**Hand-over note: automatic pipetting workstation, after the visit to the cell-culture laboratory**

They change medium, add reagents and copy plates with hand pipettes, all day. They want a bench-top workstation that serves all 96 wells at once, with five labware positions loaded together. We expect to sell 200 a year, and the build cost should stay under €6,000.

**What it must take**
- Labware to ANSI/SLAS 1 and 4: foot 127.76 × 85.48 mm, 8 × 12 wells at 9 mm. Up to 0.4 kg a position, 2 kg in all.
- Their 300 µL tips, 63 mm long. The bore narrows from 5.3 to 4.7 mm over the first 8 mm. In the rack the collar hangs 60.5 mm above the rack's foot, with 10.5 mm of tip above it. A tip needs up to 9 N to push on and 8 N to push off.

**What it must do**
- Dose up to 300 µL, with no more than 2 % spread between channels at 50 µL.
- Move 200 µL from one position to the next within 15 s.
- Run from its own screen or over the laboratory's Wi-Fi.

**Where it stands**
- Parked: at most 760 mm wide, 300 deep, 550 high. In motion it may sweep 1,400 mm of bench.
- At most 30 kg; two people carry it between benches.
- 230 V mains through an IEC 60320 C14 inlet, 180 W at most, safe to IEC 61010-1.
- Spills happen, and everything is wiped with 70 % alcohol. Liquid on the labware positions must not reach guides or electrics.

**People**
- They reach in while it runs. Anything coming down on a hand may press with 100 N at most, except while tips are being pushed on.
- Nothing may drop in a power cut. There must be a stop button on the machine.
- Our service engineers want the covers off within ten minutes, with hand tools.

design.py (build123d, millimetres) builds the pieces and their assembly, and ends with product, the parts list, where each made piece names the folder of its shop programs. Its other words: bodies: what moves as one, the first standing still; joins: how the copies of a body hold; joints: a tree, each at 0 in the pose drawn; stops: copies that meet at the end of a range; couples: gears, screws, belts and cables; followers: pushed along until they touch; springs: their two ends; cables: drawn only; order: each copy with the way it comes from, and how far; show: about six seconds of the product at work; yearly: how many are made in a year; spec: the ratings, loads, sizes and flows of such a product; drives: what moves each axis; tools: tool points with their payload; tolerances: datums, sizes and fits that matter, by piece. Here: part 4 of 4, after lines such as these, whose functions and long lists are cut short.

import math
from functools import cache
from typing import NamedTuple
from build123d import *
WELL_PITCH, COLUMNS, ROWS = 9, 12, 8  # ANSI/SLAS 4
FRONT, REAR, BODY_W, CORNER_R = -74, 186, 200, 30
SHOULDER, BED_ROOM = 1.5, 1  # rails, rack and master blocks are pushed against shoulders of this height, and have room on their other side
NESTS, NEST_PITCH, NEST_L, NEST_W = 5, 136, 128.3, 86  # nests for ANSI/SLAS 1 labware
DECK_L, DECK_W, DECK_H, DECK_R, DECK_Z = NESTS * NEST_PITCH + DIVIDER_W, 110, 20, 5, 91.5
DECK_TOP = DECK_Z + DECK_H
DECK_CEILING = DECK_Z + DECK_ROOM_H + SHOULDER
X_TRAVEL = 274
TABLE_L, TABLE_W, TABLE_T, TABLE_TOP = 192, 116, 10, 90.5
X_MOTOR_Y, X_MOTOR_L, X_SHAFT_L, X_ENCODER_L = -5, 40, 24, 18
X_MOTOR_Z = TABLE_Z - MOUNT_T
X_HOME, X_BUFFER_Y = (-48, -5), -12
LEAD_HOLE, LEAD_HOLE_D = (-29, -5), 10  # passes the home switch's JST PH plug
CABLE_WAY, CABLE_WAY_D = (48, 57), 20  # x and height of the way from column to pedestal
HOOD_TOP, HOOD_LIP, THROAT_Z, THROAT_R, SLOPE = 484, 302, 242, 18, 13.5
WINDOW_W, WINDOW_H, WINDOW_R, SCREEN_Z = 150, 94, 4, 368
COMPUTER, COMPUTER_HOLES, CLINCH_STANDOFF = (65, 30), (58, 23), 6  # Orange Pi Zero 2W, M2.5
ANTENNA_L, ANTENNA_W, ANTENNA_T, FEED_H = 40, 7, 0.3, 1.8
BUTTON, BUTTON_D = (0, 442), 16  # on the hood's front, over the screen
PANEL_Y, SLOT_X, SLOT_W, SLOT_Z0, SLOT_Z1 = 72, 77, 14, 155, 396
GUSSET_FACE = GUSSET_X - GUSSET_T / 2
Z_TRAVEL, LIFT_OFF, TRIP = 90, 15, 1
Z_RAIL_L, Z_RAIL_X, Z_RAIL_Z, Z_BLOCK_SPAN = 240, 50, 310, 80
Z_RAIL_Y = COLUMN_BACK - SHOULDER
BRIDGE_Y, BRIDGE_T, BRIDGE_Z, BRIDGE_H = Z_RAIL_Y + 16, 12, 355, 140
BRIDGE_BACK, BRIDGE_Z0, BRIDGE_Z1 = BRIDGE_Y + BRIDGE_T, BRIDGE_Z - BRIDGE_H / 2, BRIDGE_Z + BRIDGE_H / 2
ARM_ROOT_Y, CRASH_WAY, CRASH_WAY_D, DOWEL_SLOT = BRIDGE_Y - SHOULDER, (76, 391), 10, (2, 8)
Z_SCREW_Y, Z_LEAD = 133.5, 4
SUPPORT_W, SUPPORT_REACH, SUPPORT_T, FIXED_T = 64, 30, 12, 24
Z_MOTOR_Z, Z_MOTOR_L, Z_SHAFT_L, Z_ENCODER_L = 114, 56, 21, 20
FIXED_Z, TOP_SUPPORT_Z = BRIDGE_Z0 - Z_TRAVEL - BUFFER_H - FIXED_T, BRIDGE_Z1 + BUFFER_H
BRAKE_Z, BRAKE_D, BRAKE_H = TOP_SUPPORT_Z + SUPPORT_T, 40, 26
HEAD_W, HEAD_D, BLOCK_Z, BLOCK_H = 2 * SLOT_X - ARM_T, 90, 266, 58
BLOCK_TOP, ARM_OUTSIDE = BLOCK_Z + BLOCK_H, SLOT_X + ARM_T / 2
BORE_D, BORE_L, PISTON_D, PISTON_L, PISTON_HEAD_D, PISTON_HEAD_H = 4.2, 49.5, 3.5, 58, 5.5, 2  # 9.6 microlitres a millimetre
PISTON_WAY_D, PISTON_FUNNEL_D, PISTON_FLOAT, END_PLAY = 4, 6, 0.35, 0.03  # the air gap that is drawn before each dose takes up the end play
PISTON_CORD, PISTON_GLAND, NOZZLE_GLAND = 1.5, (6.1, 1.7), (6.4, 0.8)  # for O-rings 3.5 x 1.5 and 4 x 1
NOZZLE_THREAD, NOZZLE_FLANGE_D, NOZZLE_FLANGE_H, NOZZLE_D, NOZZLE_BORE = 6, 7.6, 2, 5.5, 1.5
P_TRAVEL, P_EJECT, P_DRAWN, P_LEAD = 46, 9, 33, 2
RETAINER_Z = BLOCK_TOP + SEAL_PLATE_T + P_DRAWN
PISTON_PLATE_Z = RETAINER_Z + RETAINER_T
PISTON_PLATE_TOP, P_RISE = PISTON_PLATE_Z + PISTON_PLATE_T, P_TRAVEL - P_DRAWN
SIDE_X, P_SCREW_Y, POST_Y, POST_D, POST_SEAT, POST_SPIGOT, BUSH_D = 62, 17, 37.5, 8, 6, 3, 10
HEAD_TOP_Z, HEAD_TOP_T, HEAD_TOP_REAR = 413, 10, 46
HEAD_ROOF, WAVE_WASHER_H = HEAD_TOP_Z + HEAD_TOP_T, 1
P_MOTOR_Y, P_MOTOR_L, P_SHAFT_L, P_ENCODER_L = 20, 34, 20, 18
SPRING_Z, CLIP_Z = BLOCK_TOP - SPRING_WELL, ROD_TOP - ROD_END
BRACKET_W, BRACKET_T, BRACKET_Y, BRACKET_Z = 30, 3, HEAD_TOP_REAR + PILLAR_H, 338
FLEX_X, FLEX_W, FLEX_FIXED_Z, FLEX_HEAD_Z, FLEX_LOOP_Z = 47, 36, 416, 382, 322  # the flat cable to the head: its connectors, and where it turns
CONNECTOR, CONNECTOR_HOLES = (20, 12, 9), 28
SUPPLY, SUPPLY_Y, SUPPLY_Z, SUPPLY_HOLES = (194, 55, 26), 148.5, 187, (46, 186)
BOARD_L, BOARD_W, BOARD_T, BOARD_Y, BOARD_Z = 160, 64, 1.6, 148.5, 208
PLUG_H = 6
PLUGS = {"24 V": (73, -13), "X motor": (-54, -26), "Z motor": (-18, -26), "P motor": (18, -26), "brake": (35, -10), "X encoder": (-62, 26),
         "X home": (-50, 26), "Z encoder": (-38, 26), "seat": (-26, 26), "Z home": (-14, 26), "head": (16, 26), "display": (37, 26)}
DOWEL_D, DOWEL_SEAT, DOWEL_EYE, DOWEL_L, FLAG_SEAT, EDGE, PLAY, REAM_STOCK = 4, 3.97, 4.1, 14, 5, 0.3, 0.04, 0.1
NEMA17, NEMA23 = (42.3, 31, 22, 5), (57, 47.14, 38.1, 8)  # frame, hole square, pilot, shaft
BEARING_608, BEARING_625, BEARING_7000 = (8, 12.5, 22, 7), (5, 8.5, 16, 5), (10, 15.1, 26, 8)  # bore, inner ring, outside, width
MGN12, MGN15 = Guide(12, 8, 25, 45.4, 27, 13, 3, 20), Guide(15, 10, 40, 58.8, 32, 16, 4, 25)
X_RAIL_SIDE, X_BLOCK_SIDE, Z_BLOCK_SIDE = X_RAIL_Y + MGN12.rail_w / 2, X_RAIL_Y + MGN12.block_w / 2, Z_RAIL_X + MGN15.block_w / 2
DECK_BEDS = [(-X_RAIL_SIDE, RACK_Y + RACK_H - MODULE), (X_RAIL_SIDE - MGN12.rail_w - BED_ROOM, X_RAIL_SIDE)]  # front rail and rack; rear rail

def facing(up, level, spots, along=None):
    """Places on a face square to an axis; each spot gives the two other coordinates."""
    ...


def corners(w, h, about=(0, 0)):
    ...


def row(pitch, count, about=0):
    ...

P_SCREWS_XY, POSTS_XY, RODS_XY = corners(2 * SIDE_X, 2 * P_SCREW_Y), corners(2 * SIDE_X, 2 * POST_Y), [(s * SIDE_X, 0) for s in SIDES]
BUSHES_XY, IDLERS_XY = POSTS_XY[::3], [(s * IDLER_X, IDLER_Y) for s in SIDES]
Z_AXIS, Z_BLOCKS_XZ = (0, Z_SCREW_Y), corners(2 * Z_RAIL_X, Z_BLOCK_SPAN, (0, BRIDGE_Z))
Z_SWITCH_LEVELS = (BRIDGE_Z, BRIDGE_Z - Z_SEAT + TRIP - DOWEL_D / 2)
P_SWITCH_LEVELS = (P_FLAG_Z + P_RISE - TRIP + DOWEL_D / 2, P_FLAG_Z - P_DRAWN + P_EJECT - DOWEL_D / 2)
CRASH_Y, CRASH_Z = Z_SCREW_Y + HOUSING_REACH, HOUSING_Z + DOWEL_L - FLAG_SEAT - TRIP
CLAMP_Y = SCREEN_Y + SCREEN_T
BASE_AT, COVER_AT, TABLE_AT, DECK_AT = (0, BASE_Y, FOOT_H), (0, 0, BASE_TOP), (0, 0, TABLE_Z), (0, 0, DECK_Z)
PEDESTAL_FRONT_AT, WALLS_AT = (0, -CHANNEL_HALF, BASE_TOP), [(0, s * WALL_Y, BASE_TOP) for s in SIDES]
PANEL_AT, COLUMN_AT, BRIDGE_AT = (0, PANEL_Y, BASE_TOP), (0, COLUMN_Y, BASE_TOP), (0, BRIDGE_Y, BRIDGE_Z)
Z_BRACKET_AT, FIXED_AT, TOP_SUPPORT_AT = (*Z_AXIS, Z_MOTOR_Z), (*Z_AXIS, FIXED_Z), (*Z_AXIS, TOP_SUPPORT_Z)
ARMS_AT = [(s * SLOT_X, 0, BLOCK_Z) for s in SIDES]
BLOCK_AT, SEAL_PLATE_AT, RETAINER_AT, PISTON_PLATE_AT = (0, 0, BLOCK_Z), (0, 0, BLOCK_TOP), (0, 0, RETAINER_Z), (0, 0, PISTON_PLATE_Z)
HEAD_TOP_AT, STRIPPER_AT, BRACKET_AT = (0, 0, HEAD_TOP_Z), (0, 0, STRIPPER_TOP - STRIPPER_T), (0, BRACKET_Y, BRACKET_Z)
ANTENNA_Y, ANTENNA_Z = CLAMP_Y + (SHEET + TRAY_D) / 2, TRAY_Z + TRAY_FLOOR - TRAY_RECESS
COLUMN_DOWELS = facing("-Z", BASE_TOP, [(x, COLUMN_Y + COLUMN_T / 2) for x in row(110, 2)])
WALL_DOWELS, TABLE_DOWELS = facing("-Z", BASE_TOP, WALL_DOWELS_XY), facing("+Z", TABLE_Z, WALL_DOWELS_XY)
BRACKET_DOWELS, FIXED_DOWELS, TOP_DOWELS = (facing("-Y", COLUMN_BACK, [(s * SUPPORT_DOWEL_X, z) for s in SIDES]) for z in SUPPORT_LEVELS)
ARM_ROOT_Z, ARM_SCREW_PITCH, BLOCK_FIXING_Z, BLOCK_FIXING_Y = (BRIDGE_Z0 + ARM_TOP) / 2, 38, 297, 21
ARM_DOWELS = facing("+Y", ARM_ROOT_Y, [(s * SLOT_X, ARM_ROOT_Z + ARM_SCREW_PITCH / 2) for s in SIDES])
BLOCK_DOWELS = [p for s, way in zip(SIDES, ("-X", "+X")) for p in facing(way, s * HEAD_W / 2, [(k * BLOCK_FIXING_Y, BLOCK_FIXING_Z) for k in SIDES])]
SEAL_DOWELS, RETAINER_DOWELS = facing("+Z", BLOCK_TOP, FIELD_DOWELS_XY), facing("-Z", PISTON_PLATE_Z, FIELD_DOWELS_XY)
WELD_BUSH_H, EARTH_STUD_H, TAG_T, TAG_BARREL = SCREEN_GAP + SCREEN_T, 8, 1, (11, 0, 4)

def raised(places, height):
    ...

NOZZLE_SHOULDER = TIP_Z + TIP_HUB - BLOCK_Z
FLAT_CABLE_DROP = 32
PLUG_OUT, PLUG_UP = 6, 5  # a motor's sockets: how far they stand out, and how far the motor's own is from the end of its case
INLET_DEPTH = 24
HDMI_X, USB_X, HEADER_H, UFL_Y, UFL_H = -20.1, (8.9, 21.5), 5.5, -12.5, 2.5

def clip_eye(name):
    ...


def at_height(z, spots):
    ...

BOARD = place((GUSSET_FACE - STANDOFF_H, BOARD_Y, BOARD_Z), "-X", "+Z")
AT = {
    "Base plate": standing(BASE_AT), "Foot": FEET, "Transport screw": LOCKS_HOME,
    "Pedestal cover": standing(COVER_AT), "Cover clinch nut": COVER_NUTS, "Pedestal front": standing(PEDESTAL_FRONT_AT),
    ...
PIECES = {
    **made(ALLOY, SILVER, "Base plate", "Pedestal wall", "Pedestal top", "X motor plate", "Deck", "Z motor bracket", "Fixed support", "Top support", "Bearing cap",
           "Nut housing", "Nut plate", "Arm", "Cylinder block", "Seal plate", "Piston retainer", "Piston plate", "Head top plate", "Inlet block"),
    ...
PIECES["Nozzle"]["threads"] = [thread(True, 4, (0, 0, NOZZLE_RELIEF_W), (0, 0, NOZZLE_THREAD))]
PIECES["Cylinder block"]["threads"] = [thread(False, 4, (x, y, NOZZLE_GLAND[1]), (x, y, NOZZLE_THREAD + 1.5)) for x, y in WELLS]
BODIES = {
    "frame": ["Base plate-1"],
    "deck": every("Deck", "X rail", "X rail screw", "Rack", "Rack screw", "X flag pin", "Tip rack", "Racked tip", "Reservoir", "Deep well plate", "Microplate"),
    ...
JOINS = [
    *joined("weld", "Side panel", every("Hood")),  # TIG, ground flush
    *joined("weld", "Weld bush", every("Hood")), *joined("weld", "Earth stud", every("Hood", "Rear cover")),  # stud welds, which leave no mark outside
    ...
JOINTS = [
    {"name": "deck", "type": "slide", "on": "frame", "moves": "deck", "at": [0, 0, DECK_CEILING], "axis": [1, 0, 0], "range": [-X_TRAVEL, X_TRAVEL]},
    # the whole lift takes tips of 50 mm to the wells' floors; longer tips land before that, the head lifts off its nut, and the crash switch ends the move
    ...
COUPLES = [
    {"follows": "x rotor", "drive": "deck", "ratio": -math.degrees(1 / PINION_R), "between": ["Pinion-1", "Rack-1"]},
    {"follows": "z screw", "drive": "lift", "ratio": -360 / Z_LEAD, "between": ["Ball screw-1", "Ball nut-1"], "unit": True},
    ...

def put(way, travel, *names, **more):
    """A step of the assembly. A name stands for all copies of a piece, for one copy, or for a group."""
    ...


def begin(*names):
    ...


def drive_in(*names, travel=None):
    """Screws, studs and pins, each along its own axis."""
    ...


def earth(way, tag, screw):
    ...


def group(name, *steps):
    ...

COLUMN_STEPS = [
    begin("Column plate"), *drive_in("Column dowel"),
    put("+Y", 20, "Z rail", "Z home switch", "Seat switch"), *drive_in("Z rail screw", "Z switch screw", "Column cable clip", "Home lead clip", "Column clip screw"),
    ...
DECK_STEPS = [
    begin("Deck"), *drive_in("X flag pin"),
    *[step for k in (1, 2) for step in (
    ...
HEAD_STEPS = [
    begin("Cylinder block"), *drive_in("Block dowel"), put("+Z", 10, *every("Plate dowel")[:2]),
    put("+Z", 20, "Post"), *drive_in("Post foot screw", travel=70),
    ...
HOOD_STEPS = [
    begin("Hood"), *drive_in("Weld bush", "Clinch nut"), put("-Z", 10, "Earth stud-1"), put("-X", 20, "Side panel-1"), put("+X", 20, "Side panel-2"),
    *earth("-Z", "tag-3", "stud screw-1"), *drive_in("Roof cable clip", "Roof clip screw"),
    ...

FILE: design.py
ORDER = [  # the X and Z motors go in through the base, with the machine on its side, and are changed that way
    begin("Base plate"), *drive_in("Foot"),
    group("column", *COLUMN_STEPS), put("+Z", 20, "@column"), *drive_in("Column screw", "Gusset foot screw"),
    put("-Z", 120, "Z motor", "Z rotor"), *drive_in("Z motor screw", travel=110),
    group("pedestal cover", begin("Pedestal cover"), *drive_in("Cover clinch nut")), put("-Y", 160, "@pedestal cover"), *drive_in("Pedestal cover screw"),
    group("deck", *DECK_STEPS), put("+Z", 100, "@deck"), put("-Y", 20, "Pedestal front"), *drive_in("Wall screw", "Pedestal front screw"),
    group("x motor", begin("X motor", "X rotor"), put("+Z", 30, "X motor plate"), put("+Z", 25, "Pinion"), *drive_in("X motor screw", "Pinion set screw")),
    put("-Z", 90, "@x motor"), *drive_in("Motor plate screw", travel=75),
    group("head", *HEAD_STEPS), put("-Y", 60, "@head"), *drive_in("Arm screw"),
    put("+Y", 20, "Inlet block"), *drive_in("Inlet block screw"), put("+Y", 30, "Mains inlet"), *drive_in("Inlet screw"),
    # for service the hood lifts off again: its six screws, and through the hatch the display's plug and its earth receptacle
    group("hood", *HOOD_STEPS), put("+Z", 460, "@hood"), *drive_in("Hood screw", "Transport screw"),
    group("rear cover", begin("Rear cover"), put("-Y", 10, "Earth stud-2"), *earth("-Y", "tag-4", "stud screw-2")), put("+Y", 20, "@rear cover"), *drive_in("Rear cover screw"),
    put("-Z", 15, "Tip"), put("+Z", 10, "Tip rack", "Reservoir", "Deep well plate", "Microplate"), put("+Z", 60, "Racked tip"),
]


def cable(d, colour, *on_frame, on_head=(), bend=0):
    """A cable along straight runs; unless it is given, each corner's radius is a little over three diameters."""
    way = [("frame", Vector(p)) for p in on_frame] + [("head", Vector(p)) for p in on_head]
    runs = [(b - a).normalized() for (_, a), (_, b) in zip(way, way[1:])]
    through = [(*way[0], runs[0])]
    for (body, corner), before, after in zip(way[1:], runs, runs[1:]):
        reach = (bend or 3.2 * d) * math.tan(math.radians(before.get_angle(after)) / 2) + 0.5
        through += [(body, corner - before * reach, before), (body, corner + after * reach, after)]
    through.append((*way[-1], runs[-1]))
    return {"d": d, "finish": f"{colour} plastic", "through": [[body, [round(v, 2) for v in point], [round(v, 3) for v in run]] for body, point, run in through]}


def from_plug(name, lane):
    """Out of a plug of the motion board, as far as x = lane."""
    top = (BOARD * Pos(*PLUGS[name], BOARD_T + PLUG_H)).position
    return top, (lane, top.Y, top.Z)


def eye(name, k, dx=0, dy=0, dz=0):
    reach, height = clip_eye(name)
    return (AT[name][k] * Pos(reach, 0, height)).position + Vector(dx, dy, dz)


def up_the_gusset(dx, dy, top):
    """Past the board's relay and through both clips, which stand aside from the driver's way to the arm screws."""
    x, y, z = eye("Gusset cable clip", 0, dx, dy)
    return (x - 9, y, z - 30), (x, y, z - 10), (x, y, top)


def over_the_column(dy, top, dx):
    return *up_the_gusset(-0.3, dy, top), (FLEX_X + dx, 105, top), (FLEX_X + dx, PANEL_Y - 5, top), (FLEX_X + dx, PANEL_Y - 5, FLEX_FIXED_Z + CONNECTOR[1] / 2)


# Rails
#   mains 100 to 240 V, 1.8 A: inlet (two-pole switch, fuse in the live core) to the supply, on insulated receptacles
#   earth: inlet to a screw of its own on the left gusset; supply, hood and rear cover each have a lead and a screw there, the last two on tabs; these seats are masked before coating
#   24 V, 8 A from the supply, fused at 6.3 A on the motion board (VH plug, 10 A); the machine draws 4 A at most
#   motor rail 24 V, 3.5 A: through a relay that holds itself by the stop button's closed contact, and a MOSFET in series;
#     a push on the button latches it and drops both, the drives go dead and the brake falls in; once it is twisted out, only a new start from the screen brings them back
#   5 V, 3 A from the board's converter: display computer, screen, encoders, switches;  3.3 V, 0.1 A: controller
# Loads
#   X and Z motors at 1.4 A, P motor at 0.8 A: one TMC2226 each (2.8 A peak), four cores of 0.5 mm2, XH plugs (3 A)
#   brake 0.25 A: low-side MOSFET with a freewheel diode, two cores, XH plug
#   three encoders: timer inputs, four cores each;  six slot switches: inputs with pull-ups, three cores each;  PH plugs
#   crash switch open (head lifted 1 mm, or a broken lead): gates on the board block the lift's downward steps, except in the 4 mm that the seat switch marks
#   head: P motor, and seven cores for its encoder and the P home, eject and crash switches, share one high-flex flat cable of 12 ways, 1.4 A each
#   display computer: 5 V and serial line, four cores;  stop button: two more in the same lead, which go on from the computer's header to the button
#   touchscreen: flat HDMI and USB cables;  antenna: coaxial lead, U.FL plug;  no fan
WAY_X, WAY_Z = CABLE_WAY
SOCKET_17, SOCKET_23, SWITCH_SIDE = NEMA17[0] / 2 + PLUG_OUT, NEMA23[0] / 2 + PLUG_OUT, 6.7
X_SOCKET_Z, Z_SOCKET_Z, P_SOCKET_Z = X_MOTOR_Z - X_MOTOR_L + PLUG_UP, Z_MOTOR_Z - Z_MOTOR_L + PLUG_UP, HEAD_ROOF + P_MOTOR_L - PLUG_UP
X_ENCODER_Z, Z_ENCODER_Z, P_ENCODER_Z = X_SOCKET_Z - X_ENCODER_L / 2, Z_SOCKET_Z - Z_ENCODER_L / 2, P_SOCKET_Z + P_ENCODER_L / 2
TERMINAL_X, MAINS_Z, OUTPUT_Z, INLET_Y = 16 - GUSSET_FACE, SUPPLY_Z - 90, SUPPLY_Z + 89, REAR - INLET_DEPTH
ON_COLUMN, ON_SUPPORT, BEHIND_HEAD = eye("Column cable clip", 0).Y, FIXED_Z + FIXED_T + 2, HEAD_TOP_REAR + BRACKET_T + 6
INLET_TAG, SUPPLY_TAG, ROOF_TAG, HATCH_TAG, HOOD_TAG, COVER_TAG = ((tag * Pos(TAG_BARREL)).position for tag in AT["Earth tag"] + AT["Earth tab"])
COMPUTER_Y, HOME_EYE, ROOF_EYE = CLAMP_Y + CLINCH_STANDOFF + BOARD_T, eye("Home lead clip", 0), eye("Roof cable clip", 0)
FLEX_FRONT, FLEX_REAR, FLEX_END, FLEX_SIDE = HEAD_TOP_REAR + BRACKET_T + 0.5, PANEL_Y - 0.5, CONNECTOR[1] / 2, CONNECTOR[0] / 2
HEADER_Y, SEAT_LEAD_X, POWER_Z = COMPUTER_Y + HEADER_H / 2, HOME_EYE.X - 2.5, BOARD_Z + PLUGS["24 V"][0]
CABLES = [  # their plugs are left off and the flat cable is drawn by its thickness
    cable(2.6, "brown", (-50, INLET_Y, 66), (-50, 148, 66), (-50, 148, MAINS_Z), (TERMINAL_X, 148, MAINS_Z)),
    cable(2.6, "blue", (-58, INLET_Y, 66), (-58, 140, 66), (-58, 140, MAINS_Z), (TERMINAL_X, 140, MAINS_Z)),
    cable(2.6, "green", (-66, INLET_Y, INLET_TAG.Z), (-66, INLET_TAG.Y, INLET_TAG.Z), INLET_TAG),
    cable(2.6, "green", SUPPLY_TAG, (-79, 138, MAINS_Z - 4)),
    cable(2.6, "green", HOOD_TAG, (ROOF_TAG.X, HOOD_TAG.Y, HOOD_TAG.Z), ROOF_TAG),
    cable(2.6, "green", COVER_TAG, (HATCH_TAG.X, COVER_TAG.Y, COVER_TAG.Z), (HATCH_TAG.X, 130, COVER_TAG.Z), (HATCH_TAG.X, 130, HATCH_TAG.Z), HATCH_TAG),
    cable(5, "red", (TERMINAL_X, SUPPLY_Y, OUTPUT_Z), (-61, SUPPLY_Y, OUTPUT_Z), (-42, 175, OUTPUT_Z), (45, 175, POWER_Z), *from_plug("24 V", 54)[::-1]),
    cable(2.5, "black", (BUTTON[0], HEADER_Y, SCREEN_Z + 22), (BUTTON[0], HEADER_Y, BUTTON[1] - BUTTON_D / 2 + 1.5)),
    cable(4, "black", *from_plug("X motor", WAY_X - 4), (WAY_X - 4, 122, WAY_Z + 2), (WAY_X - 4, 32, WAY_Z + 2), (WAY_X - 4, X_MOTOR_Y, X_SOCKET_Z), (SOCKET_17, X_MOTOR_Y, X_SOCKET_Z)),
    cable(3.5, "grey", *from_plug("X encoder", WAY_X + 4), (WAY_X + 4, 174, WAY_Z - 3), (WAY_X + 4, 34, WAY_Z - 3), (38, X_MOTOR_Y, X_ENCODER_Z), (SOCKET_17, X_MOTOR_Y, X_ENCODER_Z)),
    cable(2.5, "grey", *from_plug("X home", 62), (62, 106, 140), (WAY_X + 3, 104, WAY_Z + 4), (WAY_X + 3, 36, WAY_Z + 4), (35, 36, 70), (LEAD_HOLE[0], 36, 70),
          (*LEAD_HOLE, 70), (*LEAD_HOLE, TABLE_TOP + 3.4), (X_HOME[0] + 10, X_HOME[1], TABLE_TOP + 3.4)),
    cable(5, "black", *from_plug("Z motor", 54), (54, Z_SCREW_Y, 160), (54, Z_SCREW_Y, Z_SOCKET_Z), (SOCKET_23, Z_SCREW_Y, Z_SOCKET_Z)),
    cable(3.5, "grey", *from_plug("Z encoder", 47), (47, 162, Z_ENCODER_Z), (47, Z_SCREW_Y, Z_ENCODER_Z), (SOCKET_23, Z_SCREW_Y, Z_ENCODER_Z)),
    cable(2.5, "grey", *from_plug("Z home", HOME_EYE.X), (HOME_EYE.X, ON_COLUMN, ON_SUPPORT), (HOME_EYE.X, ON_COLUMN, 250), HOME_EYE - (0, 0, 20),
          (HOME_EYE.X, HOME_EYE.Y, Z_SWITCH_LEVELS[0]), (SWITCH_SIDE, HOME_EYE.Y, Z_SWITCH_LEVELS[0])),
    cable(2.5, "grey", *from_plug("seat", 60), (40, 178, ON_SUPPORT), (SEAT_LEAD_X, 178, ON_SUPPORT), (SEAT_LEAD_X, ON_COLUMN, ON_SUPPORT),
          (SEAT_LEAD_X, ON_COLUMN, Z_SWITCH_LEVELS[1]), (SWITCH_SIDE, ON_COLUMN, Z_SWITCH_LEVELS[1])),
    cable(3, "black", *from_plug("brake", 62), *up_the_gusset(2.5, 0, 467), (45, Z_SCREW_Y, 467), (BRAKE_D / 2, Z_SCREW_Y, 467)),
    cable(4, "black", *from_plug("P motor", 56), (56, 164, 262), *over_the_column(-1.95, 457, -4)),
    cable(4, "grey", *from_plug("head", 56), (56, 168, 244), *over_the_column(1.95, 462, 4)),
    cable(0.25, "white", (FLEX_X, FLEX_REAR, FLEX_FIXED_Z - FLEX_END), (FLEX_X, FLEX_REAR, FLEX_LOOP_Z - 8), bend=10,  # it rolls on 40 times its thickness
          on_head=[(FLEX_X, FLEX_FRONT, FLEX_LOOP_Z - 8), (FLEX_X, FLEX_FRONT, FLEX_HEAD_Z - FLEX_END)]),
    *[cable(d, colour, on_head=[(SOCKET_17, P_MOTOR_Y, z), (FLEX_X + dx, P_MOTOR_Y, z), (FLEX_X + dx, BEHIND_HEAD, z), (FLEX_X + dx, BEHIND_HEAD, FLEX_HEAD_Z + FLEX_END)])
      for d, colour, z, dx in ((4, "black", P_SOCKET_Z, -4), (3.5, "grey", P_ENCODER_Z, 4))],
    cable(2.5, "grey", on_head=[(x, BEHIND_HEAD, P_SWITCH_LEVELS[0]) for x in (SWITCH_SIDE, FLEX_X - FLEX_SIDE)]),
    cable(2.5, "grey", on_head=[(SWITCH_SIDE, BEHIND_HEAD, P_SWITCH_LEVELS[1]), (22, BEHIND_HEAD, P_SWITCH_LEVELS[1]), (22, BEHIND_HEAD, FLEX_HEAD_Z - 3),
                                (FLEX_X - FLEX_SIDE, BEHIND_HEAD, FLEX_HEAD_Z - 3)]),
    cable(2.5, "grey", on_head=[(SWITCH_SIDE, CRASH_Y + 5, CRASH_Z), (41, CRASH_Y + 5, CRASH_Z), (41, BRIDGE_BACK + 4, 375), (SLOT_X, BRIDGE_BACK + 4, CRASH_WAY[1]),
                                (SLOT_X, BEHIND_HEAD, CRASH_WAY[1]), (FLEX_X + FLEX_SIDE, BEHIND_HEAD, FLEX_HEAD_Z + 3)]),
    cable(4, "grey", *from_plug("display", ROOF_EYE.X), (ROOF_EYE.X, 174, ROOF_EYE.Z), (ROOF_EYE.X, HEADER_Y, ROOF_EYE.Z), (ROOF_EYE.X, HEADER_Y, 440),
          (20, HEADER_Y, 410), (20, HEADER_Y, SCREEN_Z + 22)),
    *[cable(0.5, "white", (-x, COMPUTER_Y + 1.5, SCREEN_Z - 15.5), (-x, COMPUTER_Y + 1.5, SCREEN_Z - FLAT_CABLE_DROP), (-x, CLAMP_Y, SCREEN_Z - FLAT_CABLE_DROP))
      for x in (HDMI_X, USB_X[0])],
    cable(1.13, "black", (0, COMPUTER_Y + UFL_H / 2, SCREEN_Z + UFL_Y - 1.5), (0, COMPUTER_Y + UFL_H / 2, 335), (0, ANTENNA_Y, 320), (0, ANTENNA_Y, ANTENNA_Z + FEED_H)),
]


def within(origin, point):
    return [round(v, 2) for v in Vector(point) - Vector(origin)]


def close_bores(origin, places, d, depth=3, size="H7", position=0.04):
    """Bores in close positions, each named by a point at a depth below its place."""
    return [{"at": within(origin, p.position), "d": d, "size": size, "position": position} for p in raised(places, -depth)]


def close_faces(origin, band, *points):
    return [{"at": within(origin, point), "place": band} for point in points]


CORNER_WELLS = corners((COLUMNS - 1) * WELL_PITCH, (ROWS - 1) * WELL_PITCH)  # one tool cuts all 96 in one set-up; these four are gauged
CLOSE_SIZES = {
    "Base plate": close_bores(BASE_AT, COLUMN_DOWELS + WALL_DOWELS, DOWEL_EYE, -3),
    "Pedestal top": close_bores(TABLE_AT, TABLE_DOWELS, DOWEL_EYE, -3) + close_faces(TABLE_AT, 0.03, (0, X_BLOCK_SIDE, TABLE_TOP + SHOULDER / 2)),
    "Pedestal wall": close_bores(WALLS_AT[1], WALL_DOWELS + TABLE_DOWELS, DOWEL_SEAT),
    "Deck": close_faces(DECK_AT, 0.02, *[(0, y, DECK_CEILING - SHOULDER / 2) for y in (*DECK_BEDS[0], X_RAIL_SIDE)])
    + close_faces(DECK_AT, 0.05, *[(0, y, DECK_TOP + 1) for y in row(NEST_W, 2)]),
    "Column plate": close_bores(COLUMN_AT, COLUMN_DOWELS, DOWEL_SEAT, position=0.045) + close_bores(COLUMN_AT, BRACKET_DOWELS + FIXED_DOWELS + TOP_DOWELS, DOWEL_EYE, -3, position=0.045)
    + close_faces(COLUMN_AT, 0.03, *[(x, Z_RAIL_Y + SHOULDER / 2, Z_RAIL_Z) for x in row(2 * Z_RAIL_X + MGN15.rail_w, 2)]),
    "Z motor bracket": close_bores(Z_BRACKET_AT, BRACKET_DOWELS, DOWEL_SEAT),
    "Fixed support": close_bores(FIXED_AT, facing("-Z", FIXED_Z, [Z_AXIS]), BEARING_7000[2]) + close_bores(FIXED_AT, FIXED_DOWELS, DOWEL_SEAT),
    "Top support": close_bores(TOP_SUPPORT_AT, facing("-Z", TOP_SUPPORT_Z, [Z_AXIS]), BEARING_608[2]) + close_bores(TOP_SUPPORT_AT, TOP_DOWELS, DOWEL_SEAT),
    "Bridge": close_bores(BRIDGE_AT, ARM_DOWELS[1:], DOWEL_EYE, -3) + close_faces(BRIDGE_AT, 0.03, (Z_BLOCK_SIDE, BRIDGE_Y - SHOULDER / 2, BRIDGE_Z)),
    "Arm": close_bores(ARMS_AT[1], BLOCK_DOWELS[2:], DOWEL_EYE, -3) + close_bores(ARMS_AT[1], ARM_DOWELS[1:], DOWEL_SEAT),
    "Cylinder block": close_bores(BLOCK_AT, at_height(BLOCK_TOP, P_SCREWS_XY), BEARING_625[2]) + close_bores(BLOCK_AT, BLOCK_DOWELS + SEAL_DOWELS, DOWEL_SEAT)
    + close_bores(BLOCK_AT, at_height(BLOCK_TOP, POSTS_XY), POST_D) + close_bores(BLOCK_AT, at_height(BLOCK_TOP, CORNER_WELLS), PISTON_GLAND[0], 1, "H9", 0.1)
    + close_faces(BLOCK_AT, 0.05, *[(x, 0, BLOCK_FIXING_Z) for x in row(HEAD_W, 2)]),
    "Seal plate": close_bores(SEAL_PLATE_AT, SEAL_DOWELS, DOWEL_EYE, -2) + close_bores(SEAL_PLATE_AT, at_height(BLOCK_TOP, CORNER_WELLS), PISTON_WAY_D, -2, "H11", 0.1),
    "Piston retainer": close_bores(RETAINER_AT, RETAINER_DOWELS, DOWEL_EYE, -2)
    + close_bores(RETAINER_AT, at_height(RETAINER_Z, CORNER_WELLS), PISTON_D + 2 * PISTON_FLOAT, -1, "H11", 0.1)
    + close_faces(RETAINER_AT, 0.02, *[(x + PISTON_HEAD_D / 2, y, PISTON_PLATE_Z - PISTON_HEAD_H - END_PLAY) for x, y in CORNER_WELLS]),
    "Piston plate": close_bores(PISTON_PLATE_AT, RETAINER_DOWELS, DOWEL_SEAT) + close_bores(PISTON_PLATE_AT, at_height(PISTON_PLATE_TOP, BUSHES_XY), BUSH_D),
    "Piston": [{"at": [0, 0, -PISTON_L / 2], "d": PISTON_D, "size": "h7", "ra": 0.2}, {"at": [PISTON_D / 2 + 0.5, 0, -PISTON_HEAD_H], "place": 0.005}],
    "Nozzle": [{"at": [0, 0, NOZZLE_SHOULDER / 2], "d": NOZZLE_D, "size": "js6", "ra": 0.4}],  # the same cut finishes the tip's seat
    "Head top plate": close_bores(HEAD_TOP_AT, facing("-Z", HEAD_TOP_Z, P_SCREWS_XY), BEARING_625[2]) + close_bores(HEAD_TOP_AT, facing("-Z", HEAD_TOP_Z, POSTS_XY), POST_D),
}
DOSE = 200 / (math.pi * PISTON_D ** 2 / 4)  # the pistons' stroke for 200 microlitres

product = {
    "name": "96-channel automatic pipetting workstation, five-position deck",
    "yearly": 200,
    "pieces": PIECES, "bodies": BODIES, "joins": JOINS, "joints": JOINTS, "couples": COUPLES, "order": ORDER, "cables": CABLES,
    "followers": [{"joint": "eject", "between": ["Stripper rod-1", "Piston plate-1"], "toward": 1}],
    "springs": [{"copy": f"Stripper spring-{k}", "from": ["head", [*xy, SPRING_Z]], "to": ["stripper", [*xy, CLIP_Z]]} for k, xy in enumerate(RODS_XY, 1)],
    "stops": [
        {"joint": "deck", "at": X_TRAVEL, "between": ["Deck-1", "X buffer-1"]}, {"joint": "deck", "at": -X_TRAVEL, "between": ["Deck-1", "X buffer-2"]},
        {"joint": "lift", "at": -Z_TRAVEL, "between": ["Bridge-1", "Z buffer-1"]}, {"joint": "lift", "at": 0, "between": ["Bridge-1", "Z buffer-3"]},
        {"joint": "lift-off", "at": 0, "between": ["Nut housing-1", "Nut plate-1"]}, {"joint": "lift-off", "at": LIFT_OFF, "between": ["Shoulder screw-1", "Nut plate-1"]},
        {"joint": "pistons", "at": -P_DRAWN, "between": ["Piston retainer-1", "Seal plate-1"]}, {"joint": "pistons", "at": P_RISE, "between": ["Guide bush-1", "Head top plate-1"]},
    ],
    "drives": [
        {"joint": "deck", "by": ["X motor-1", "X rotor-1"], "rated": 30, "peak": 45, "speed": 200},
        {"joint": "lift", "by": ["Z motor-1", "Z rotor-1"], "rated": 600, "peak": 1000, "speed": 50, "brake": True},
        # to strip: 16 tips 80 to 130 N, 96 seals 145 to 190 N, springs 30 N; at the peak the motor gives 0.11 N m and the belt pulls 18 N
        {"joint": "pistons", "by": ["P motor-1", "P rotor-1"], "rated": 400, "peak": 600, "speed": 15},
    ],
    "tools": [{"on": "Cylinder block-1", "at": [0, 0, BLOCK_Z], "payload_kg": 0.1}, {"on": "Deck-1", "at": [0, 0, DECK_TOP], "payload_kg": 2}],
    "show": [
        {"move": {"deck": -NEST_PITCH}, "seconds": 0.7}, {"move": {"lift": -60}, "seconds": 0.8}, {"move": {"pistons": -DOSE}, "seconds": 0.8}, {"move": {"lift": 0}, "seconds": 0.8},
        {"move": {"deck": 0}, "seconds": 0.7}, {"move": {"lift": -72}, "seconds": 0.8}, {"move": {"pistons": 0}, "seconds": 0.8}, {"move": {"lift": 0}, "seconds": 0.8},
        {"move": {"deck": -2 * NEST_PITCH}, "seconds": 1},
    ],
    "tolerances": {name: {"general": "ISO 2768-mK", "features": sizes} for name, sizes in CLOSE_SIZES.items()},
    "spec": {"size": [DECK_L, None, HOOD_TOP], "grams": 26000, "volts": 230, "watts": 180},
}
